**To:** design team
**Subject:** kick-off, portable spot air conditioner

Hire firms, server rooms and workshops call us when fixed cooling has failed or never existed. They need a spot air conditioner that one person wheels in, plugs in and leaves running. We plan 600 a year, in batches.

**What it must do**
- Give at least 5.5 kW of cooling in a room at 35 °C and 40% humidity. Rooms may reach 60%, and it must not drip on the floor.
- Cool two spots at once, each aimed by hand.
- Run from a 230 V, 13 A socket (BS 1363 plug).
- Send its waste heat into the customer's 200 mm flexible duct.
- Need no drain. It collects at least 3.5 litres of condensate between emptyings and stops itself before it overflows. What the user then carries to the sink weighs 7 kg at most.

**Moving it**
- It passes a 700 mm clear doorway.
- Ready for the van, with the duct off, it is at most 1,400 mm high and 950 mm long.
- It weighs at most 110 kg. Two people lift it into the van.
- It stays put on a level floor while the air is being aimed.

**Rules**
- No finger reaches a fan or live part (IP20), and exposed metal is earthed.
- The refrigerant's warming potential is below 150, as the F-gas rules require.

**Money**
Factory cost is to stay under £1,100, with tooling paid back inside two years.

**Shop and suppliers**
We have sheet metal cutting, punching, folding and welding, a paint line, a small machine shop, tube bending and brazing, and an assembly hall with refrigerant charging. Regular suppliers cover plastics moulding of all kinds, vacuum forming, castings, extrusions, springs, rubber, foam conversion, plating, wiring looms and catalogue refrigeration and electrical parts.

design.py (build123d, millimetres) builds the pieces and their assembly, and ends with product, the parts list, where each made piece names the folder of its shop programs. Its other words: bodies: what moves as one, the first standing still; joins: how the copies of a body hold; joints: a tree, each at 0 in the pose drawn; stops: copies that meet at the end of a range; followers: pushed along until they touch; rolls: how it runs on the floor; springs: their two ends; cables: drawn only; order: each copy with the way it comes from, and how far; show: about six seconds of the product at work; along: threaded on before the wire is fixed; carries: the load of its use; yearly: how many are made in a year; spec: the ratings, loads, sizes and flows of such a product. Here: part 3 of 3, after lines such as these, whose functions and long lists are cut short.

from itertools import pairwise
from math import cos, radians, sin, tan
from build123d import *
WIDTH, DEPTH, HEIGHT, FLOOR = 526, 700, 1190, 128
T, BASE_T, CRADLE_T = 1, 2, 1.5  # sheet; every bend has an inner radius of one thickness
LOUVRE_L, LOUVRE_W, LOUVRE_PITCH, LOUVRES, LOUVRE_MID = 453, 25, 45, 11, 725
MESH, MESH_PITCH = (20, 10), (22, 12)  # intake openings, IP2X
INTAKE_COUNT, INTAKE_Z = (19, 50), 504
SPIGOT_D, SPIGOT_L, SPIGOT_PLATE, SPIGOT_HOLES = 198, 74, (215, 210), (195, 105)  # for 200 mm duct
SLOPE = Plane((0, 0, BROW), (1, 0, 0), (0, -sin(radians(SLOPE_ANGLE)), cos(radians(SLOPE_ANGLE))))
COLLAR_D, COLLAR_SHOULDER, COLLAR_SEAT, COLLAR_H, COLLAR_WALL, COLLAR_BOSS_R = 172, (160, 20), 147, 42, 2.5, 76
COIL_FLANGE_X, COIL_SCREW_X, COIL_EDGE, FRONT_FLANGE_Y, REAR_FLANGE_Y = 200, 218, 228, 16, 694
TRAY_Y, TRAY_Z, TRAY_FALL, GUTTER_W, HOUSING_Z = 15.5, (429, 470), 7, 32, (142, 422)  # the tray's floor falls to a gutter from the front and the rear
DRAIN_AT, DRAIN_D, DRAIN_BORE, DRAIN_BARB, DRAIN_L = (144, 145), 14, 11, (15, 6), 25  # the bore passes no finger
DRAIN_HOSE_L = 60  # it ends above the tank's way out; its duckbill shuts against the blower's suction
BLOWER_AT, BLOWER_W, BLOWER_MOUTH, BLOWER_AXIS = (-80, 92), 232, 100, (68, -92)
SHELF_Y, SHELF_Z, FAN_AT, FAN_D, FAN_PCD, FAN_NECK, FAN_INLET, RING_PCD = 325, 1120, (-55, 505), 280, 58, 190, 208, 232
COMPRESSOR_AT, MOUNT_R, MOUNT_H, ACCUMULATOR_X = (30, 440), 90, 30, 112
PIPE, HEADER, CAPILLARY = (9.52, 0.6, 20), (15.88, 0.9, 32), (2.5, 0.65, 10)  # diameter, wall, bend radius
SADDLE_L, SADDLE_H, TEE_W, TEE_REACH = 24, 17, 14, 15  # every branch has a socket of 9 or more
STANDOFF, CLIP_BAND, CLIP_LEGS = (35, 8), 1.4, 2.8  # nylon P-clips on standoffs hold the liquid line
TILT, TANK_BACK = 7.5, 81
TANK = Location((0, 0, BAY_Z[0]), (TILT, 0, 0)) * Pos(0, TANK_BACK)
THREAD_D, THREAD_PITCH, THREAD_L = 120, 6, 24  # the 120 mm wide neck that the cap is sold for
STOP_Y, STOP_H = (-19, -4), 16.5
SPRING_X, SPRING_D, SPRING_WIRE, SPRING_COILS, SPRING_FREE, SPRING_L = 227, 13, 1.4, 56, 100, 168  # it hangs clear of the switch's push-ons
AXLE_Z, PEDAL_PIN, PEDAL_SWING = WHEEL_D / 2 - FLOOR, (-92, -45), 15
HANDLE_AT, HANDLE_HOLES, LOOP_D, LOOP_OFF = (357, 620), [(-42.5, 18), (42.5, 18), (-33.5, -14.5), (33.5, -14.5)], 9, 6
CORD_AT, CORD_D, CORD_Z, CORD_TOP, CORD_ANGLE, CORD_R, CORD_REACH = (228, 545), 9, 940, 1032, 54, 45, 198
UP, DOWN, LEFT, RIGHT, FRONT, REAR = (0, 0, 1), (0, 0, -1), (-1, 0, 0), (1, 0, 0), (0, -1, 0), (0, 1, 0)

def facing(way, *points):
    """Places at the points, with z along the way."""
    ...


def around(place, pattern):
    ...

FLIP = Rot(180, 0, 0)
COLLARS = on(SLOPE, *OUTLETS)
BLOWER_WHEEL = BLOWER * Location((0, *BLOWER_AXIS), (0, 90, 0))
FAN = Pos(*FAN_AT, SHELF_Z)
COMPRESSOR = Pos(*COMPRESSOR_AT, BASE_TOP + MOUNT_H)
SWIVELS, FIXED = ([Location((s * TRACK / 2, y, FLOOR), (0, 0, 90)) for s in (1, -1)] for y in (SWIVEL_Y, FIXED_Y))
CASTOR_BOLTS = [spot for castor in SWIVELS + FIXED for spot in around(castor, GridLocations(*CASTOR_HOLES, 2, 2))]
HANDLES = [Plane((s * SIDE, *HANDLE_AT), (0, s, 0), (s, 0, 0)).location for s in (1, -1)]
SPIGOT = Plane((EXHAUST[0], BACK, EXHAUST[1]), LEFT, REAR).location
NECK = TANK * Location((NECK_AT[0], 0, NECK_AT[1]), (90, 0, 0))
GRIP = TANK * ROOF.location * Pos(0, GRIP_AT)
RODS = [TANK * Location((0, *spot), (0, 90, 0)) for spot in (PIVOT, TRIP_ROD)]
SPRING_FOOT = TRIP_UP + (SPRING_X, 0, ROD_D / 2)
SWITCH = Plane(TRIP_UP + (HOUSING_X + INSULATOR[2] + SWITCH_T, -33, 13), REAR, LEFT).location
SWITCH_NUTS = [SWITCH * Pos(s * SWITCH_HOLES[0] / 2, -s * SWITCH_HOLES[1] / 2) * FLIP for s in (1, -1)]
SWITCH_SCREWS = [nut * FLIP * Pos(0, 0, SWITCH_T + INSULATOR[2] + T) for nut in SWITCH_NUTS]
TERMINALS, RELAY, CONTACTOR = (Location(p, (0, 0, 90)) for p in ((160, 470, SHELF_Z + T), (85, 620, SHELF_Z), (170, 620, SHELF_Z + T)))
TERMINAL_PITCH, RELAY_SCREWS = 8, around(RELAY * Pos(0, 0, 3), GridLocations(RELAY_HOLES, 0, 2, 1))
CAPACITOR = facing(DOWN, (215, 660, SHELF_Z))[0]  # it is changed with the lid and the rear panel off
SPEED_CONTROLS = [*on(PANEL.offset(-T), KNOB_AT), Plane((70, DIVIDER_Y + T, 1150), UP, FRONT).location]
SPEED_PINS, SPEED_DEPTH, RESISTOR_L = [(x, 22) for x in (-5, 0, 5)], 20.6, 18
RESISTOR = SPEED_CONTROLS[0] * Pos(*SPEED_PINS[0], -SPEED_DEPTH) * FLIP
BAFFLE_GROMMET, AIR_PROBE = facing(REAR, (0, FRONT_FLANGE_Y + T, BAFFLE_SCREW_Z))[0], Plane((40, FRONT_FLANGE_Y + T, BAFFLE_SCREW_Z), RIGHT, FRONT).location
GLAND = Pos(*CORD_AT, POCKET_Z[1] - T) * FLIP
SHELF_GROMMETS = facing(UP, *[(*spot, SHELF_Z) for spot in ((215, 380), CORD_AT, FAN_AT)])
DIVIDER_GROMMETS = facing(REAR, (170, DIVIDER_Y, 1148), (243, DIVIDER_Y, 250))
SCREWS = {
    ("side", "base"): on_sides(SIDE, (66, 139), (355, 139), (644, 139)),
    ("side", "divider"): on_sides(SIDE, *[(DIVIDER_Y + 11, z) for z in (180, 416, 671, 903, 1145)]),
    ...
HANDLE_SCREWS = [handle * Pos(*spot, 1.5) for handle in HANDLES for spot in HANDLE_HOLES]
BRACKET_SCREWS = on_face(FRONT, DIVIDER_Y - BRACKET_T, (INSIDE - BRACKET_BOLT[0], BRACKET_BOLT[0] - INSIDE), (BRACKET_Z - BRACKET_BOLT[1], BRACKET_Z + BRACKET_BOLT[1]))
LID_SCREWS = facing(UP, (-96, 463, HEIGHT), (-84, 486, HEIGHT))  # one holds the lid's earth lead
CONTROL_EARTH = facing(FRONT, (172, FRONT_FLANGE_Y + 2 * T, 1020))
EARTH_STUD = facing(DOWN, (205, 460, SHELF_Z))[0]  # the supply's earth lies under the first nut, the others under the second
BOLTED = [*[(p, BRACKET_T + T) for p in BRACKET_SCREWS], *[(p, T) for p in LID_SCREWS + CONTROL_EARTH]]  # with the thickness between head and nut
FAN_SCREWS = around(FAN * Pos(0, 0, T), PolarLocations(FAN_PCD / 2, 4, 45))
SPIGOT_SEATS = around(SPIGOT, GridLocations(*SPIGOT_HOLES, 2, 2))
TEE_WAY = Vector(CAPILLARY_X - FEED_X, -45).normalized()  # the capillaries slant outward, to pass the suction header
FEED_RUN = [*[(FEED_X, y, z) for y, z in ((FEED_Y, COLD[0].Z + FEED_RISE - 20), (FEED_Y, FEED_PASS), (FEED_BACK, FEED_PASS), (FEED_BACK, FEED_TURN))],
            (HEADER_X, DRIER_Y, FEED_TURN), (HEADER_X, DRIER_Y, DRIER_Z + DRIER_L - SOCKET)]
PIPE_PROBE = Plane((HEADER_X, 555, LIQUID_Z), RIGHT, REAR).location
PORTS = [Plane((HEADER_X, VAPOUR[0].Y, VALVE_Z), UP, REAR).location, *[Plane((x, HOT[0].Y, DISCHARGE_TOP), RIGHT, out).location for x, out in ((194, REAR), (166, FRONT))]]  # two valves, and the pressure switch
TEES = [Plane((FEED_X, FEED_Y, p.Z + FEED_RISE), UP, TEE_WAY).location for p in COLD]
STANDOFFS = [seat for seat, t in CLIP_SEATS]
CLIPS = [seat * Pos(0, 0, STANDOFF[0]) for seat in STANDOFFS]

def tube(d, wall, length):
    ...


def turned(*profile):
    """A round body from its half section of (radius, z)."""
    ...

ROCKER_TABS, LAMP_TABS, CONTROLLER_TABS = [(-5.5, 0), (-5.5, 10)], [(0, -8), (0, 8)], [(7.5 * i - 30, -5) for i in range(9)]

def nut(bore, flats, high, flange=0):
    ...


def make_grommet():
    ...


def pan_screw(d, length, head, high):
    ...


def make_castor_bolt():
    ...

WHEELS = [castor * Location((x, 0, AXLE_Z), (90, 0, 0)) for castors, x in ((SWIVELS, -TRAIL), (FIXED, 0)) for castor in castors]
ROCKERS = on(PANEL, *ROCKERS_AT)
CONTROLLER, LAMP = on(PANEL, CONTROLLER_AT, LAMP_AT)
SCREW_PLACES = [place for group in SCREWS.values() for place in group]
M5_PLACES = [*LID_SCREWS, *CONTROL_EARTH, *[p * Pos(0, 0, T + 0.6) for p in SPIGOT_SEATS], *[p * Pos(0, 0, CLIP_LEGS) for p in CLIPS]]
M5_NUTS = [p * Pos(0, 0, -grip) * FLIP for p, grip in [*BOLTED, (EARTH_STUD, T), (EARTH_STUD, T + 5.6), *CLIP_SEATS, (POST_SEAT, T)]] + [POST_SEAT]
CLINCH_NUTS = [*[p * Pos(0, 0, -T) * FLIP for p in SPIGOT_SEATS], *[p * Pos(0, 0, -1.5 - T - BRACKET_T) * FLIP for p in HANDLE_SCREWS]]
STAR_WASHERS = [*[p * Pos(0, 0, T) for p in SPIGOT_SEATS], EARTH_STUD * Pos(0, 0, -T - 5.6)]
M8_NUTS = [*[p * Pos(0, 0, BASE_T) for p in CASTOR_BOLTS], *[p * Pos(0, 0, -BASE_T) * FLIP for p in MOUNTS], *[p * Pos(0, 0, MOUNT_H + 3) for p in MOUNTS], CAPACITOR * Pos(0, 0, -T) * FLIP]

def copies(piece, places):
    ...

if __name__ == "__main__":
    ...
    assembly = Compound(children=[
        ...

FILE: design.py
        GLAND * Pos(0, 0, -T) * FLIP * nut(20, 26, 5),  # Gland nut-1
        *copies(make_grommet(), [*SHELF_GROMMETS, *DIVIDER_GROMMETS, BAFFLE_GROMMET]),  # Grommet
        *copies(pan_screw(3.5, 9.5, 7, 2.6), SCREW_PLACES),  # Sheet screw, serrated head
        *copies(pan_screw(3, 20, 5.6, 2.4), SWITCH_SCREWS),  # Switch screw
        *copies(nut(3, 5.5, 4), SWITCH_NUTS),  # Switch nut
        *copies(pan_screw(4, 10, 8, 3.1), RELAY_SCREWS),  # Relay screw, thread lock

        *copies(pan_screw(5, 10, 9.5, 3.7), M5_PLACES),  # Screw M5
        *copies(pan_screw(5, 10, 9.5, 3.7), FAN_SCREWS),  # Fan screw, thread lock
        *copies(pan_screw(5, 10, 9.5, 3.7), HANDLE_SCREWS),  # Handle screw, thread lock
        *copies(pan_screw(5, 12, 9.5, 3.7), BRACKET_SCREWS),  # Bracket screw
        EARTH_STUD * pan_screw(5, 20, 9.5, 3.7),  # Earth stud-1
        *copies(nut(5, 8, 5, 11.8), M5_NUTS),  # Flange nut M5
        *copies(turned((2.5, -0.9), (3.2, -0.9), (3.2, 0), (4.35, 0), (4.35, 2), (2.5, 2)), CLINCH_NUTS),  # Clinch nut
        *copies(tube(10, 2.35, 0.6), STAR_WASHERS),  # Star washer
        *copies(make_castor_bolt(), [p * Pos(0, 0, -3) * FLIP for p in CASTOR_BOLTS]),  # Castor bolt
        *copies(nut(8, 13, 8, 17.9), M8_NUTS),  # Flange nut M8
    ])


# ---- The product

def made(material, finish, *names, **more):
    return {name: {"folder": name.lower().replace(" ", "_"), "material": material, "finish": finish, **more} for name in names}


def bought(what, material, finish, grams, **more):
    return {"bought": what, "material": material, "finish": finish, "grams": grams, **more}


def thread(male, d, pitch, z0, z1, x=0, y=0):
    return {"male": male, "d": d, "pitch": pitch, "from": [x, y, z0], "to": [x, y, z1]}


def some(name, *numbers):
    return [f"{name}-{n}" for n in numbers]


def way(place, direction=UP):
    return [round(v, 5) for v in (place * Pos(*direction)).position - place.position]


def at(place, *point):
    return [round(v, 3) for v in (place * Pos(*point)).position] if point else list(place.position)


def hinge(name, body, place, axis, parent="frame", **more):
    return {"name": name, "type": "hinge", "on": parent, "moves": body, "at": at(place), "axis": way(place, axis), **more}


def put(names, direction=None, travel=30, **more):
    step = {"put": [names] if isinstance(names, str) else names, **more}
    return {**step, "from": list(direction), "travel": travel} if direction else step


def group(name, *steps):
    return {"group": name, "steps": list(steps)}


def fasten(name, places, chosen):
    """Steps that put in the fasteners at the chosen places, one step for each direction."""
    ways = {}
    for n, place in enumerate(places, 1):
        if any((place.position - c.position).length < 6 for c in chosen):
            ways.setdefault(tuple(way(place)), []).append(f"{name}-{n}")
    return [put(names, direction, 20) for direction, names in ways.items()]


def screws(through, *into, side=0):
    return fasten("Sheet screw, serrated head", SCREW_PLACES, [p for name in into for p in SCREWS[through, name] if side * p.position.X >= 0])


def bolts(places):
    return [*fasten("Screw M5", M5_PLACES, places), *fasten("Flange nut M5", M5_NUTS, places)]


def wire(colour, start, *stations, d=2.5):
    """A lead from terminal to terminal (each a place, z the way out) by way of the stations; the leads of a loom lie side by side."""
    wire.count += 1
    shift = Vector(2.5 * (wire.count % 3 - 1), 2.5 * (wire.count // 3 % 3 - 1), 2.5 * (wire.count // 9 % 3 - 1))
    *stations, end = stations
    points = [start.position, (start * Pos(0, 0, 12)).position, *[Vector(p) + shift for p in stations], (end * Pos(0, 0, 12)).position, end.position]
    ways = [(b - a).normalized() for a, b in pairwise(points)]
    headings = [(a + b).normalized() for a, b in zip(ways[:1] + ways, ways + ways[-1:])]
    return {"d": d, "finish": f"{colour} plastic", "through": [["frame", list(p), list(h)] for p, h in zip(points, headings)]}


def terminal(name, side):
    """Side -1 faces right, 1 left."""
    return TERMINALS * Location((TERMINAL_PITCH * ("12N3456789E".index(name) - 5), 21 * side, 22), (-90 * side, 0, 0))


def tabs(place, spots, depth):
    return [place * Pos(*spot, -depth) * FLIP for spot in spots]


def passing(grommet, *reach):
    return [at(grommet, 0, 0, z) for z in reach]


wire.count = 0
LIVE, NEUTRAL, EARTH, SIGNAL = "brown", "blue", "green", "grey"
TO_CONTROLS = [(185, 400, 1160), *passing(DIVIDER_GROMMETS[0], 35, 0, -30), (170, 215, 1085)]
TO_BELOW = [(205, 405, 1155), *passing(SHELF_GROMMETS[0], 25, 0, -30), (205, 345, 900), (200, 345, 670), (195, 345, 620)]
TO_SWITCH = [*TO_BELOW, (212, 328, 300), *passing(DIVIDER_GROMMETS[1], 25, 0, -20)]
TO_CONTACTS = [*TO_SWITCH, (212, 275, 200)]  # behind the spring, then along the housing's wall
TO_CUT_OUT = [*TO_BELOW[:-2], (166, 440, 850)]
TO_CAPACITOR = [(10, 470, 600), (40, 500, 850), (155, 655, 900)]
TO_BLOWER = [*TO_CONTROLS[:-1], (90, 225, 1090)]
TO_FAN = [(20, 490, 1165), *passing(SHELF_GROMMETS[2], 25, 0)]
FAN_SWITCH, COOL_SWITCH = (tabs(rocker, ROCKER_TABS, 26) for rocker in ROCKERS)
LAMP_PINS, PINS = tabs(LAMP, LAMP_TABS, 26), tabs(CONTROLLER, CONTROLLER_TABS, 69)
SPEED, PRESET = (tabs(control, SPEED_PINS, SPEED_DEPTH) for control in SPEED_CONTROLS)
COMMON, CLOSED, OPEN = SWITCH * Location((-9, -16, 5.15), (90, 0, 0)), *[SWITCH * Location((21.9, y, 5.15), (0, 90, 0)) for y in (4.5, -1.5)]
LOAD_IN, LOAD_OUT, COIL_LIVE, COIL_NEUTRAL = around(RELAY * Pos(0, 0, 23), GridLocations(44, 25.4, 2, 2))
LIVE_IN, NEUTRAL_IN, LIVE_OUT, NEUTRAL_OUT, HOLD_LIVE, HOLD_NEUTRAL = [CONTACTOR * Location((x, 14 * s, 43.5), (-90 * s, 0, 0)) for x in (-18, 0, 18) for s in (-1, 1)]
CUT_OUT = around(PORTS[2] * Pos(0, 0, 100), GridLocations(8, 0, 2, 1))
PUMP_C, PUMP_R, PUMP_S, PUMP_EARTH = around(COMPRESSOR * Pos(-38, 0, 345), GridLocations(14, 20, 2, 2))
RUN, START = around(CAPACITOR * Pos(0, 0, 102), GridLocations(16, 0, 2, 1))
BLOWER_PINS = around(BLOWER_WHEEL * Pos(0, 0, BLOWER_W / 2 + 1.5), PolarLocations(4, 6))
FAN_PINS = around(FAN * Pos(0, 0, -8), PolarLocations(4, 6))
CORES, STUD = facing(FRONT, (CORD_AT[0], 495, 1165))[0], EARTH_STUD * Pos(0, 0, -20) * FLIP
CABLES = [  # the leads end in crimped lugs, push-ons or ferrules, and are tied into looms
    # The mains lead runs on in its sheath, through the gland and the shelf
    {"d": CORD_D, "finish": "black rubber", "through": [["frame", [*CORD_AT, CORD_TOP], UP], ["frame", [*CORD_AT, SHELF_Z + 5], UP], ["frame", at(CORES), FRONT]]},
    wire(LIVE, CORES, terminal("1", -1), d=3), wire(NEUTRAL, CORES, terminal("N", -1), d=3), wire(EARTH, CORES, STUD, d=3),
    wire(EARTH, STUD, terminal("E", -1)), wire(EARTH, STUD, (150, 470, 1176), (0, 480, 1165), LID_SCREWS[1] * Pos(0, 0, -10) * FLIP),
    wire(EARTH, STUD, *TO_CONTROLS, (172, 90, 1020), CONTROL_EARTH[0] * Pos(0, 0, -10) * FLIP),
    # Terminals 1-2 and N-3-4 are linked. The tank switch feeds 6 while the cradle is up, and the lamp on 5 when it has sunk.
    wire(LIVE, terminal("2", -1), *TO_SWITCH, (243, 205, 250), COMMON), wire(LIVE, terminal("6", -1), *TO_CONTACTS, OPEN), wire(LIVE, terminal("5", -1), *TO_CONTACTS, CLOSED),
    *[wire(colour, terminal(name, -1), *TO_CONTROLS, tab) for colour, name, tab in (
        (LIVE, "5", LAMP_PINS[0]), (NEUTRAL, "4", LAMP_PINS[1]), (LIVE, "6", FAN_SWITCH[0]), (LIVE, "7", FAN_SWITCH[1]),
        (LIVE, "7", COOL_SWITCH[0]), (LIVE, "9", COOL_SWITCH[1]), (NEUTRAL, "3", PINS[4]), (LIVE, "8", PINS[3]))],
    # The contactor holds, and the controller has power, only behind the tank switch, both rockers and the pressure switch; each break starts the 3 minute delay anew
    wire(LIVE, terminal("9", -1), *TO_CUT_OUT, CUT_OUT[0]), wire(LIVE, HOLD_LIVE, (212, 615, 1163), (208, 560, 1160), *TO_CUT_OUT, CUT_OUT[1]),
    wire(LIVE, HOLD_LIVE, (212, 615, 1163), (208, 560, 1160), *TO_CONTROLS, PINS[2]), wire(NEUTRAL, terminal("4", 1), (120, 520, 1155), (125, 610, 1163), HOLD_NEUTRAL),
    # Compressor: the relay starts and stops it, and the contactor breaks both its poles even if the relay has failed shut
    wire(LIVE, terminal("8", 1), (120, 560, 1160), COIL_LIVE), wire(NEUTRAL, terminal("3", 1), (110, 560, 1160), COIL_NEUTRAL),
    wire(LIVE, terminal("1", -1), (205, 470, 1150), (205, 580, 1163), LIVE_IN, d=3), wire(NEUTRAL, terminal("N", 1), (120, 490, 1150), (130, 580, 1163), NEUTRAL_IN, d=3),
    wire(LIVE, LIVE_OUT, (205, 600, 1163), (185, 575, 1163), (120, 580, 1163), LOAD_IN, d=3), wire(LIVE, LOAD_OUT, (90, 570, 1162), (150, 560, 1160), (205, 520, 1158), *TO_BELOW, (20, 400, 590), PUMP_C, d=3),
    wire(NEUTRAL, NEUTRAL_OUT, (135, 600, 1163), (150, 570, 1160), (205, 520, 1158), *TO_BELOW, (20, 400, 590), PUMP_R, d=3), wire(NEUTRAL, PUMP_R, *TO_CAPACITOR, RUN, d=3), wire(NEUTRAL, PUMP_S, *TO_CAPACITOR, START, d=3),
    wire(EARTH, STUD, *TO_BELOW, (20, 400, 590), PUMP_EARTH, d=3),
    # Fans, with their 0 to 10 V speed leads; the controller breaks the condenser fan's
    *[wire(colour, terminal(name, side), *route, pin) for side, route, pins in ((-1, TO_BLOWER, BLOWER_PINS), (1, TO_FAN, FAN_PINS))
      for colour, name, pin in zip((LIVE, NEUTRAL, EARTH), "74E", pins)],
    # 15k in the 0 V lead of the knob's 10k leaves the blower 6 to 10 V, so that it never stops under a running compressor
    wire(SIGNAL, RESISTOR * Pos(0, 0, RESISTOR_L), (110, 140, 1030), BLOWER_PINS[3], d=1.5),
    *[wire(SIGNAL, a, (110, 140, 1045), b, d=1.5) for a, b in zip(SPEED[1:], BLOWER_PINS[4:])],
    *[wire(SIGNAL, a, *TO_FAN, b, d=1.5) for a, b in zip(PRESET[:2], FAN_PINS[3:])],
    wire(SIGNAL, PRESET[2], *TO_CONTROLS[1:], PINS[0], d=1.5), wire(SIGNAL, FAN_PINS[5], *TO_FAN[::-1], (100, 380, 1165), *TO_CONTROLS[1:], PINS[1], d=1.5),
    # The thermostat reads the room air ahead of the evaporator; the second probe reads the liquid that leaves the condenser
    *[wire(SIGNAL, AIR_PROBE * Location((5, 0, 9.5)) * Rot(0, -90, 0), *passing(BAFFLE_GROMMET, -5, 0, 20), (110, 70, 990), pin, d=1.5) for pin in PINS[7:]],
    *[wire(SIGNAL, PIPE_PROBE * Pos(0, -HEADER[0] / 2 - 2.7) * FLIP, (228, 530, 215), (210, 505, 380), (207, 490, 520), (205, 400, 590), *TO_BELOW[::-1], *TO_CONTROLS[1:], pin, d=1.5) for pin in PINS[5:7]],
]

PAINT, ZINC, BLACK, NATURAL = "#e6e6e2 paint", "zinc steel", "black plastic", "#f0f0ea plastic"
SWIVEL_CASTOR, FIXED_CASTOR = "hooded swivel castor with toe brake, 100 mm rubber wheel, 70 kg", "fixed castor, 100 mm rubber wheel, 128 high, 70 kg"
BLOWER_UNIT, FAN_UNIT = "EC double inlet blower fan 146, 230 V 170 W, 1080 m3/h in free air", "EC radial fan 280, 230 V 220 W, 2400 m3/h in free air"  # as built in, about 900 and 1450 m3/h
HANDLE_UNIT, ROCKER_UNIT = "chest handle 104 with 90 degree stop, 75 kg", "rectangular rocker switch 32 x 26, cut-out 30.2 x 22.2, 16 A 250 V"
SPEED_UNIT, SWITCH_UNIT = "rotary potentiometer 10k on a terminal board, 0 to 10 V speed setter, M7", "changeover microswitch with 50 mm lever, drawn pressed, 16 A 250 V"
CAP_UNIT = "wide-neck screw cap 120 mm, HDPE, with an EPDM sponge liner"
OUTWARD, NECK_WAY = way(SLOPE.location), way(NECK)


def handle_steps(n):
    return [put([f"Handle plate-{n}", f"Handle loop-{n}"], way(HANDLES[n - 1])), *fasten("Handle screw, thread lock", HANDLE_SCREWS, HANDLE_SCREWS[4 * n - 4:4 * n])]


REFRIGERANT = [  # the pieces that it passes, from the compressor and back to it
    ["Compressor-1", "Discharge pipe-1"], *[["Discharge pipe-1", name, "Condenser-1"] for name in some("Branch saddle", 5, 6, 7)],
    *[["Condenser-1", name, "Liquid pipe-1"] for name in some("Branch saddle", 8, 9, 10)], ["Liquid pipe-1", "Filter drier-1", "Feed pipe-1"],
    *[["Feed pipe-1", f"Capillary tee-{n}", f"Capillary-{n}", "Evaporator-1"] for n in (1, 2, 3, 4)],
    *[["Evaporator-1", name, "Suction pipe-1"] for name in some("Branch saddle", 1, 2, 3, 4)], ["Suction pipe-1", "Compressor-1"]]
CAPPED = [("Header cap-1", "Suction pipe-1"), ("Header cap-2", "Discharge pipe-1"), ("Header cap-3", "Liquid pipe-1"), ("Feed cap-1", "Feed pipe-1")]
SOCKETED = [("Charging valve-1", "Port saddle-1", "Suction pipe-1"), ("Charging valve-2", "Port saddle-2", "Discharge pipe-1"), ("High pressure switch-1", "Port saddle-3", "Discharge pipe-1")]
LINED = {"Left lining": "Left side", "Right lining": "Right side", "Access lining": "Upper access plate", "Top lining": "Front top panel",
         "Divider lining": "Divider", "Control lining": "Control plate"}

product = {
    "name": "Portable spot air conditioner",
    "yearly": 600,
    "pieces": {
        **made("mild steel S235", PAINT, "Base"),
        **made("mild steel S235", ZINC, "Right handle bracket", "Left handle bracket"),
        **made("steel DC01", PAINT, "Left side", "Right side", "Lower front panel", "Louvre panel", "Front top panel", "Rear top panel", "Rear panel",
               "Upper access plate", "Lower access plate", "Cable pocket", "Spigot plate", "Spigot collar", "Spigot guard", "Control plate"),
        **made("galvanised steel DX51D", ZINC, "Divider", "Outlet box", "Shelf", "Fan housing", "Fan housing floor", "Tank housing", "Baffle"),
        **made("aluminium 6063-T6", "aluminium", "Heat sink"),
        **made("brass C360", "brass", "Capillary tee"),
        **made("PC V0", BLACK, "Switch insulator"),
        **made("stainless steel 304", "stainless steel", "Drip tray", "Tray end", "Drain stub", "Cradle", "Tank stop", "Rod spacer", "Cradle spring"),
        **made("stainless steel 303", "stainless steel", "Cradle rod"),
        **made("copper", "copper", "Discharge pipe", "Liquid pipe", "Feed pipe", "Capillary", "Suction pipe"),
        **made("HDPE", NATURAL, "Tank"),
        **made("foam", "black rubber", *LINED),  # closed-cell EPDM sponge
        **made("ABS", "#d8d8d4 plastic", "Hose collar"),
        "Tank neck": bought("spin-weld tank neck 120 mm, HDPE", "HDPE", NATURAL, 105, threads=[thread(True, THREAD_D, THREAD_PITCH, 0, THREAD_L)]),
        "Tank cap": bought(CAP_UNIT, "HDPE", NATURAL, 115, threads=[thread(False, THREAD_D, THREAD_PITCH, 0, THREAD_L + THREAD_PITCH)]), "Cap gasket": bought(CAP_UNIT, "foam", "black rubber", 2),
        "Tank handle": bought("bridge handle 234 x 26 x 46, holes at 200 for M5, polypropylene", "PP", NATURAL, 60),
        "Rivet nut": bought("blind rivet nut M5, flat head, sheet 0.5-3, stainless", "stainless steel 304", "stainless steel", 2, threads=[thread(False, 5, 0.8, -6.5, -12)]),
        "Tank handle screw": {"bought": "ISO4762 M5x16", "finish": "stainless steel"},
        "Evaporator": bought("finned tube coil 400 x 500, 4 staggered rows of 3/8 copper at 25, aluminium fins at 2.1, 4 circuits, 30 bar", "copper", "aluminium", 6600),
        "Condenser": bought("finned tube coil 400 x 600, 4 staggered rows of 3/8 copper at 25, aluminium fins at 1.8, 3 circuits, 30 bar", "copper", "aluminium", 8300),
        "Knob": bought("push-on control knob, skirt 28, for a 6 mm D shaft", "ABS", BLACK, 4),
        "Cold hose": bought("extendable air hose 147 bore x 1500 with a 144 cuff, drawn closed up", "TPE", "#d8d8d4 plastic", 350),  # it pulls out and bends to aim the air
        "Drain hose": bought("drain hose 13 x 2.5 with a duckbill end", "silicone", "clear", 9, tube=DRAIN_D + 4),  # its lips are drawn open
        "Air filter": bought("washable nylon mesh air filter in a frame of ferrite magnet strip, 424 x 490 x 3", "bonded ferrite magnet", BLACK, 150),
        "Compressor": bought("hermetic rotary compressor R454C, 230 V 2000 W, with accumulator and thermal cut-out", "steel", "black paint", 15500),
        "Compressor mount": bought("rubber buffer mount 30 x 30 M8, two studs", "rubber", "black rubber", 55, threads=[thread(True, 8, 1.25, -12, 0), thread(True, 8, 1.25, MOUNT_H, MOUNT_H + 13)]),
        "Filter drier": bought("copper filter drier 20 g, 5/8 to 3/8", "copper", "copper", 90),
        "Header cap": bought("copper end cap 5/8", "copper", "copper", 6), "Feed cap": bought("copper end cap 3/8", "copper", "copper", 3),
        "Charging valve": bought("refrigerant access valve 1/4 SAE, capped, with a 1/4 copper tail", "brass", "brass", 22),
        "High pressure switch": bought("refrigerant high pressure switch, opens at 25 bar, shuts at 19, 250 V 3 A, sealed, with a 1/4 copper tail", "copper", "copper", 40),
        "Branch saddle": bought("copper brazing saddle 5/8 x 3/8", "copper", "copper", 8), "Port saddle": bought("copper brazing saddle 5/8 x 1/4", "copper", "copper", 7),
        "Feed clip": bought("nylon P-clip 3/8 inch, 12 wide, M5", "pa6", BLACK, 1.3, flexible=True), "Liquid clip": bought("nylon P-clip 5/8 inch, 12 wide, M5", "pa6", BLACK, 1.7, flexible=True),
        "Standoff": bought("male-female hexagon standoff M5 x 35 + 8, 8 across flats, brass", "brass", "brass", 16,
                           threads=[thread(True, 5, 0.8, -1.2, -STANDOFF[1]), thread(False, 5, 0.8, STANDOFF[0], STANDOFF[0] - 10)]),
        "Feed sleeve": bought("foam pipe insulation 10 x 6, slit, self-sealing", "foam", "black rubber", 6),  # it fills the divider's notch; its slit is drawn shut
        "Suction lagging": bought("closed-cell pipe insulation 16 x 6, slit, self-sealing", "foam", "black rubber", 20),  # its slit is drawn shut
        "Coil seal": bought("self-adhesive foam sealing strip 25 x 6", "foam", "black rubber", 4),
        "Tray lining": bought("self-adhesive foam sheet 6 thick, cut to size", "foam", "black rubber", 50),
        "Blower": bought(BLOWER_UNIT, ZINC, ZINC, 2400), "Blower wheel": bought(BLOWER_UNIT, ZINC, ZINC, 1300),
        "Fan motor": bought(FAN_UNIT, "aluminium", "black paint", 1300, threads=[thread(False, 5, 0.8, 0, -12, *list(p.position)[:2]) for p in PolarLocations(FAN_PCD / 2, 4, 45)]),
        "Fan wheel": bought(FAN_UNIT, "PA6-GF30", BLACK, 1400),
        "Inlet ring": bought("inlet ring for a 280 radial wheel", ZINC, ZINC, 230),
        "Swivel castor plate": bought(SWIVEL_CASTOR, ZINC, ZINC, 295), "Swivel castor fork": bought(SWIVEL_CASTOR, ZINC, ZINC, 362),

        "Brake pedal": bought(SWIVEL_CASTOR, ZINC, ZINC, 62), "Front wheel": bought(SWIVEL_CASTOR, "rubber", "grey", 208),
        "Fixed castor bracket": bought(FIXED_CASTOR, ZINC, ZINC, 334), "Rear wheel": bought(FIXED_CASTOR, "rubber", "grey", 208),
        "Handle plate": bought(HANDLE_UNIT, ZINC, ZINC, 80), "Handle loop": bought(HANDLE_UNIT, ZINC, ZINC, 150),
        "Temperature controller": bought("panel temperature controller 71 x 29, 230 V 3 W, two relay outputs, two probe inputs", "ABS V0", BLACK, 150),
        "Air probe": bought("NTC air temperature sensor 10k on a nylon clip", "pa6", BLACK, 2),
        "Pipe probe": bought("NTC temperature sensor 10k in a spring clip for 5/8 pipe", "stainless steel 304", "stainless steel", 5, flexible=True),
        "Rocker switch": bought(ROCKER_UNIT, "pa66", BLACK, 12), "Rocker": bought(ROCKER_UNIT, "pa66", BLACK, 4),
        "Tank lamp": bought("rectangular neon signal lamp 32 x 26, 230 V 0.3 W", "PC", "#c0281e plastic", 10),
        "Speed control": bought(SPEED_UNIT, "FR4", "green plastic", 18, threads=[thread(True, 7, 0.75, 0, 6)]), "Spindle": bought(SPEED_UNIT, "aluminium", "aluminium", 2),
        "Microswitch": bought(SWITCH_UNIT, "pbt", BLACK, 6), "Microswitch lever": bought(SWITCH_UNIT, "stainless steel 304", "stainless steel", 1),
        "DIN rail": bought("DIN rail 35 x 7.5, 140 long", ZINC, ZINC, 50),
        "Terminal row": bought("clip-on screw terminals, 11 poles, 6 mm2, with links and end clamps", "pa6", "grey plastic", 170),
        "Solid state relay": bought("solid state relay 40 A, 24 to 380 V AC, control 90 to 250 V AC", "pbt", BLACK, 110),
        "Contactor": bought("sealed two-pole contactor relay 25 A 250 V, motor rated, coil 230 V 2 W, screw terminals", "pbt", BLACK, 120),
        "Minimum speed resistor": bought("resistor 15k 0.25 W with tinned leads, in a heat-shrink sleeve", "copper", BLACK, 1),
        "Run capacitor": bought("motor run capacitor 50 uF 450 V, 50 x 92, tags, M8 stud", "PP", "white plastic", 170, threads=[thread(True, 8, 1.25, -12, 0)]),
        "Mains lead": bought("rubber mains cord 3 x 1.5 mm2 with moulded BS 1363 plug and 13 A fuse", "rubber", "black rubber", 120),  # some 3 m long and limp; only its ends are drawn

        "Cable gland": bought("cable gland M20 x 1.5, cable 7 to 13 mm, nylon", "pa6", BLACK, 10, threads=[thread(True, 20, 1.5, -10, 0)]),
        "Gland nut": bought("lock nut M20 x 1.5, nylon", "pa6", BLACK, 2, threads=[thread(False, 20, 1.5, 0, 5)]),
        "Grommet": bought("rubber grommet for a 20 mm hole in 1 mm sheet, 15 bore", "rubber", "black rubber", 1.9),
        "Panel nut": bought("panel nut M7 x 0.75", ZINC, ZINC, 1, threads=[thread(False, 7, 0.75, 0, 2)]),
        "Star washer": bought("serrated lock washer M5, DIN 6798 A", ZINC, ZINC, 0.3),
        "Flange nut M5": bought("serrated flange nut M5, class 8, zinc plated, DIN 6923", ZINC, ZINC, 1.8, threads=[thread(False, 5, 0.8, 0, 5)]),
        "Flange nut M8": bought("serrated flange nut M8, class 8, zinc plated, DIN 6923", ZINC, ZINC, 7, threads=[thread(False, 8, 1.25, 0, 8)]),
        "Sheet screw, serrated head": {"bought": "TAPPING 3.5x9.5"},  # the teeth lock it, and cut through the coat to earth each panel; drawn plain
        "Handle screw, thread lock": {"bought": "ISO7045 M5x10"}, "Bracket screw": {"bought": "ISO7045 M5x12"}, "Earth stud": {"bought": "ISO7045 M5x20"}, "Screw M5": {"bought": "ISO7045 M5x10"},
        "Switch screw": {"bought": "ISO7045 M3x20"}, "Switch nut": {"bought": "ISO10511 M3"}, "Relay screw, thread lock": {"bought": "ISO7045 M4x10"},
        "Fan screw, thread lock": {"bought": "ISO7045 M5x10"}, "E-clip": {"bought": "DIN6799 5"},
        "Spring post": {"bought": "ISO7045 M5x35"}, "Clinch nut": {"bought": "CLINCH M5"}, "Castor bolt": {"bought": "ISO4017 M8x16"},
    },
    "bodies": {
        "frame": ["Base-1"],
        "cradle": ["Cradle-1", "Tank stop-1", *some("E-clip", 1, 2, 3, 4), "Tank-1", "Tank neck-1", "Cap gasket-1", "Tank cap-1", "Tank handle-1",
                   *[f"{name}-{n}" for name in ("Cradle rod", "Rod spacer", "Rivet nut", "Tank handle screw") for n in (1, 2)]],
        "switch lever": ["Microswitch lever-1"], "knob": ["Knob-1", "Spindle-1"], "preset": ["Spindle-2"], "blower wheel": ["Blower wheel-1"], "fan wheel": ["Fan wheel-1"],
        **{f"{name.lower()} {n}": [f"{name}-{n}"] for name in ("Rocker", "Handle loop", "Swivel castor fork", "Brake pedal", "Front wheel", "Rear wheel") for n in (1, 2)},
    },
    "joins": [
        ["Spigot collar-1", "Spigot plate-1", "weld"], ["Spigot guard-1", "Spigot collar-1", "weld"],  # TIG, stitched
        *[[name, "Drip tray-1", "weld"] for name in ("Tray end-1", "Tray end-2", "Drain stub-1")],  # TIG, watertight
        ["Tank stop-1", "Cradle-1", "weld"],  # spot welds
        ["Tank neck-1", "Tank-1", "weld"],  # spin welded
        *[[f"Rivet nut-{n}", "Tank-1", "crimp"] for n in (1, 2)],
        *[[a, b, "solder"] for path in REFRIGERANT + CAPPED + SOCKETED for a, b in pairwise(path)],  # all copper joints are brazed by torch
        *[[f"Coil seal-{n}", "Condenser-1", "glue"] for n in (1, 2)], ["Tray lining-1", "Drip tray-1", "glue"],
        *[[f"{lining}-1", f"{sheet}-1", "glue"] for lining, sheet in LINED.items()],
        *[["Air filter-1", f"{side} side-1", "magnet"] for side in ("Left", "Right")],
        ["Pipe probe-1", "Liquid pipe-1", "clamp"], ["Liquid clip-1", "Liquid pipe-1", "clamp"], *[[f"Feed clip-{n}", "Feed pipe-1", "clamp"] for n in (1, 2)],
        *[[name, "Control plate-1", "snap"] for name in ("Rocker switch-1", "Rocker switch-2", "Tank lamp-1")],
        ["Temperature controller-1", "Control plate-1", "snap"],  # its two ratchet clips slide on from behind
        *[[f"Cold hose-{n}", f"Hose collar-{n}", "press"] for n in (1, 2)],
        *[[f"E-clip-{n}", f"Cradle rod-{2 - n % 2}", "snap"] for n in (1, 2, 3, 4)],
        ["Terminal row-1", "DIN rail-1", "clamp"], ["Minimum speed resistor-1", "Speed control-1", "solder"],
        *[[f"Clinch nut-{4 * k + n}", name, "press"] for k, name in enumerate(("Rear panel-1", "Right handle bracket-1", "Left handle bracket-1")) for n in (1, 2, 3, 4)],
        ["Drain hose-1", "Drain stub-1", "press"], ["Knob-1", "Spindle-1", "press"], ["Mains lead-1", "Cable gland-1", "clamp"],
        ["Tank-1", "Cradle-1", "rests"],  # it is lifted over the stop and drawn out by hand
    ],
    "joints": [
        hinge("cradle", "cradle", RODS[0], DOWN, range=[0, TILT]),
        hinge("tank switch", "switch lever", SWITCH * Pos(-11.5, 8.2, 5.15), DOWN, range=[-5.7, 1]),
        *[hinge(name, name, SPEED_CONTROLS[n - 1], DOWN, range=[0, 270], holds_by=[f"Spindle-{n}", f"Speed control-{n}"]) for n, name in ((1, "knob"), (2, "preset"))],
        hinge("blower", "blower wheel", BLOWER_WHEEL, DOWN), hinge("fan", "fan wheel", FAN, UP),
        *[hinge(name, f"rocker {n}", ROCKERS[n - 1], RIGHT, range=[0, 24], holds_by=[f"Rocker-{n}", f"Rocker switch-{n}"]) for n, name in ((1, "fans on"), (2, "cooling on"))],
        *[joint for n in (1, 2) for joint in (
            hinge(f"handle {n}", f"handle loop {n}", HANDLES[n - 1] * Pos(0, 0, LOOP_OFF), LEFT, range=[0, 90], holds_by="hand"),
            hinge(f"swivel {n}", f"swivel castor fork {n}", SWIVELS[n - 1], UP),
            hinge(f"front wheel {n}", f"front wheel {n}", WHEELS[n - 1], UP, f"swivel castor fork {n}"),
            hinge(f"rear wheel {n}", f"rear wheel {n}", WHEELS[n + 1], UP),
            hinge(f"brake {n}", f"brake pedal {n}", SWIVELS[n - 1] * Pos(PEDAL_PIN[0], 0, PEDAL_PIN[1]), FRONT, f"swivel castor fork {n}",
                  range=[0, PEDAL_SWING], holds_by=[f"Brake pedal-{n}", f"Swivel castor fork-{n}"]))],
    ],
    "stops": [
        *[{"joint": "cradle", "at": end, "between": ["Cradle rod-2", "Tank housing-1"]} for end in (0, TILT)],
        *[{"joint": f"handle {n}", "at": 90, "between": [f"Handle loop-{n}", f"Handle plate-{n}"]} for n in (1, 2)],
        *[{"joint": f"brake {n}", "at": PEDAL_SWING, "between": [f"Brake pedal-{n}", f"Front wheel-{n}"]} for n in (1, 2)],
    ],
    "followers": [{"joint": "tank switch", "between": ["Microswitch lever-1", "Cradle rod-2"], "toward": -1}],
    "springs": [{"copy": "Cradle spring-1", "from": ["cradle", list(SPRING_FOOT)], "to": ["frame", list(SPRING_FOOT + (0, 0, SPRING_L))]}],
    "rolls": {"along": FRONT, "wheels": [[f"{end.lower()} wheel {n}", f"{end} wheel-{n}"] for end in ("Front", "Rear") for n in (1, 2)]},
    "cables": CABLES,
    "order": [
        put("Base-1"),
        *[put([f"{name}-{n}" for name in unit], DOWN) for n in (1, 2) for unit in (("Swivel castor plate", "Swivel castor fork", "Brake pedal", "Front wheel"), ("Fixed castor bracket", "Rear wheel"))],
        put(some("Castor bolt", *range(1, 9)), path=[[0, 0, -30], [0, -200, 0]]), put(some("Castor bolt", *range(9, 17)), DOWN, FLOOR),
        put(some("Flange nut M8", *range(1, 17)), UP), put("Standoff-3", UP), *bolts(STANDOFFS[2:]),
        put(some("Compressor mount", 1, 2, 3), UP), put(some("Flange nut M8", 17, 18, 19), DOWN), put("Compressor-1", UP), put(some("Flange nut M8", 20, 21, 22), UP),
        group("cradle", put("Cradle-1"), put("Tank stop-1", way(TANK))),
        group("tank bay",
              put("Tank housing-1"), put(some("Switch screw", 1, 2), LEFT), put("@cradle", REAR, 300),
              put(some("Rod spacer", 1, 2), UP, 300), put(some("Cradle rod", 1, 2), RIGHT, 450),
              put(some("E-clip", 1, 2, 3, 4), way(RODS[0], LEFT), 15),
              put("Switch insulator-1", RIGHT), put(["Microswitch-1", "Microswitch lever-1"], RIGHT), put(some("Switch nut", 1, 2), RIGHT),
              group("post", put("Spring post-1"), put(f"Flange nut M5-{len(M5_NUTS)}", LEFT)), put("@post", RIGHT), put(f"Flange nut M5-{len(M5_NUTS) - 1}", LEFT),
              put("Cradle spring-1", REAR)),
        group("tray", put("Drip tray-1"), put("Tray end-1", RIGHT), put("Tray end-2", LEFT), put("Drain stub-1", DOWN), put("Tray lining-1", DOWN)),
        *[group(f"{side} bracket", put(f"{side} handle bracket-1"), put(some("Clinch nut", *range(n, n + 4)), inward)) for side, n, inward in (("Right", 5, LEFT), ("Left", 9, RIGHT))],
        group("divider",
              put("Divider-1"), put("@tank bay", FRONT), *screws("divider", "housing"), put("@tray", UP), *screws("divider", "tray"),
              put("Divider lining-1", REAR), put("Standoff-1", FRONT), put("Standoff-2", REAR), *bolts(STANDOFFS[:2]), put(["Speed control-2", "Spindle-2"], REAR), put("Panel nut-2", FRONT),
              put(some("Grommet", 4, 5), REAR), put("@Right bracket", FRONT, 130), put("@Left bracket", FRONT, 130),
              *fasten("Bracket screw", BRACKET_SCREWS, BRACKET_SCREWS), *bolts(BRACKET_SCREWS)),
        put("@divider", UP, 400),
        group("left side", put("Left side-1"), put("Left lining-1", RIGHT)),
        put("@left side", LEFT, 60), *screws("side", "base", "divider", "tray end", side=-1), *handle_steps(2),
        group("baffle", put("Baffle-1"), put("Grommet-6", REAR), put("Air probe-1", FRONT), *screws("probe", "baffle")),
        put("Evaporator-1", UP, 60), put("Condenser-1", UP, 60), put("@baffle", UP), *screws("side", "evaporator", "condenser", "baffle", side=-1),
        group("suction", put("Suction pipe-1"), put("Header cap-1", UP), put("Port saddle-1", REAR), put("Charging valve-1", REAR), put(some("Branch saddle", 1, 2, 3, 4), LEFT)),
        group("discharge", put("Discharge pipe-1"), put("Header cap-2", DOWN), put(some("Branch saddle", 5, 6, 7), LEFT),
              put("Port saddle-2", REAR), put("Charging valve-2", REAR), put("Port saddle-3", FRONT), put("High pressure switch-1", FRONT)),
        group("feed", put("Feed pipe-1"), *[put(f"Capillary tee-{n}", DOWN, TEES[n - 1].position.Z - FEED_RUN[0][2] + TEE_W) for n in (4, 3, 2, 1)], put("Feed cap-1", DOWN),
              put(some("Capillary", 1, 2, 3, 4), TEE_WAY)),
        group("liquid line", put("Filter drier-1"), put("Liquid pipe-1", DOWN), put("Header cap-3", UP), put(some("Branch saddle", 8, 9, 10), LEFT), put("@feed", UP)),
        put("@suction", RIGHT, 100), put("@discharge", RIGHT, 100), put("@liquid line", RIGHT, 100),
        *[put(name, in_place="opened") for name in ("Suction lagging-1", "Feed sleeve-1")], put(["Feed clip-1", "Feed clip-2", "Liquid clip-1"], RIGHT), *bolts(CLIPS),
        put("Pipe probe-1", RIGHT), put("Coil seal-2", UP, 10), put("Coil seal-1", path=[[0, 0, -10], [0, 200, 0]]),
        group("hot side",
              put("Shelf-1"), put(some("Grommet", 1, 2, 3), UP), put("Heat sink-1", DOWN), *screws("shelf", "sink"),
              put(["Fan motor-1", "Fan wheel-1"], DOWN), put(some("Fan screw, thread lock", 1, 2, 3, 4), UP),
              put("Fan housing-1", DOWN, 200), *screws("shelf", "scroll"), put("Fan housing floor-1", DOWN), *screws("scroll floor", "scroll"),
              put("Inlet ring-1", DOWN), *screws("inlet ring", "scroll floor"), put("Run capacitor-1", DOWN), put("Flange nut M8-23", UP),
              put("DIN rail-1", UP), *screws("rail", "shelf"), put("Terminal row-1", REAR, 125),
              put("Solid state relay-1", UP), put(some("Relay screw, thread lock", 1, 2), UP), put("Contactor-1", UP), *screws("contactor", "shelf"),
              put("Earth stud-1", DOWN), put(f"Flange nut M5-{len(BOLTED) + 1}", UP), put("Star washer-5", UP), put(f"Flange nut M5-{len(BOLTED) + 2}", UP)),
        group("controls",
              put("Control plate-1"), put("Control lining-1", way(SLOPE.location, DOWN)), *bolts(CONTROL_EARTH), put(["Temperature controller-1", "Tank lamp-1"], OUTWARD, 80),
              *[put([f"Rocker switch-{n}", f"Rocker-{n}"], OUTWARD) for n in (1, 2)],
              put(["Speed control-1", "Spindle-1"], way(SLOPE.location, DOWN)), put("Panel nut-1", OUTWARD), put("Knob-1", OUTWARD),
              put("Minimum speed resistor-1", way(RESISTOR))),
        put("@controls", UP, 250), *screws("divider", "control"), *screws("baffle", "control"),
        put("@hot side", REAR, 400), *screws("side", "shelf", side=-1),
        group("right side",
              put("Cable pocket-1"), put("Cable gland-1", DOWN, 15), put("Gland nut-1", UP), put("Right side-1", RIGHT), *screws("side", "pocket"), put("Right lining-1", LEFT),
              put("Mains lead-1", in_place="threaded")),
        put("@right side", RIGHT, 120), *screws("side", "base", "divider", "tray end", "shelf", "evaporator", "condenser", "baffle", side=1), *handle_steps(1),
        group("front top",
              put("Front top panel-1"), put("Top lining-1", DOWN), put(some("Hose collar", 1, 2), OUTWARD), *screws("front top", "collar"),
              group("blower", put("Outlet box-1"), put(["Blower-1", "Blower wheel-1"], way(SLOPE.location, DOWN)), *screws("blower", "box")),
              put("@blower", way(SLOPE.location, DOWN)), *screws("front top", "box")),
        put("@front top", OUTWARD, 300), *screws("front top", "side"),
        group("rear", put("Rear panel-1"), put(some("Clinch nut", 1, 2, 3, 4), FRONT)),
        put("@rear", REAR), *screws("rear", "side", "base"),
        group("lid", put("Rear top panel-1"), *bolts(LID_SCREWS)),
        put("@lid", UP), *screws("rear top", "side", "rear"),
        put("Air filter-1", FRONT), put(["Lower front panel-1", "Louvre panel-1"], FRONT, 50), *screws("lower front", "side", "housing"), *screws("upper front", "side"),
        group("upper plate", put("Upper access plate-1"), put("Access lining-1", LEFT)),
        put("@upper plate", RIGHT), put("Lower access plate-1", RIGHT), *screws("upper plate", "side"), *screws("lower plate", "side"),
        group("spigot", put("Spigot plate-1"), put("Spigot collar-1", REAR), put("Spigot guard-1", REAR, SPIGOT_L)),
        put("@spigot", REAR), put(some("Star washer", 1, 2, 3, 4), REAR), *bolts(SPIGOT_SEATS),
        put(some("Cold hose", 1, 2), OUTWARD), put("Drain hose-1", DOWN),
        group("tank",
              put("Tank-1"), put("Tank neck-1", NECK_WAY), put(some("Rivet nut", 1, 2), way(GRIP)), put("Tank handle-1", way(GRIP)), put(some("Tank handle screw", 1, 2), way(GRIP)),
              put(["Tank cap-1", "Cap gasket-1"], NECK_WAY, 45)),
        put("@tank", path=[way(TANK, (0, 0, STOP_H + 2)), [0, -300, 0]]),
    ],
    "show": [
        {"move": {"roll": 200}, "seconds": 1}, {"move": {"brake 1": PEDAL_SWING, "brake 2": PEDAL_SWING}, "seconds": 0.5},
        {"move": {"fans on": 24, "cooling on": 24}, "seconds": 0.5}, {"move": {"knob": 200, "blower": 360, "fan": 360}, "seconds": 1},
        {"move": {"blower": 1440, "fan": 1440, "cradle": TILT}, "seconds": 1.5, "steady": True}, {"light": True, "seconds": 0.7},
        {"move": {"handle 1": 90, "handle 2": 90}, "seconds": 0.8},
    ],
    "carries": [{"on": ["Cradle-1"], "newtons": 70}],
    "spec": {
        "grams": 95000, "volts": 230, "watts": 2395, "ip": 20,
        "loads": [*[{"joint": f"handle {n}", "newtons": 470} for n in (1, 2)], {"in": "Discharge pipe-1", "bar": 25.5}],
        "flows": [
            *[{"of": "air", "in": [0, FRONT_FLANGE_Y, LOUVRE_MID + LOUVRE_W], "out": at(collar, 0, 0, COLLAR_SHOULDER[1])} for collar in COLLARS],
            {"of": "air", "in": [0, REAR_FLANGE_Y - 1.5, INTAKE_Z + MESH_PITCH[1] / 2], "out": at(SPIGOT, 0, 0, -9)},  # it goes on through the spigot's guard
            {"of": "water", "in": [*DRAIN_AT, TRAY_Z[0] - DRAIN_L / 2], "out": [*DRAIN_AT, TRAY_Z[0] - DRAIN_HOSE_L + 10], "bore": 10},
        ],
    },
}
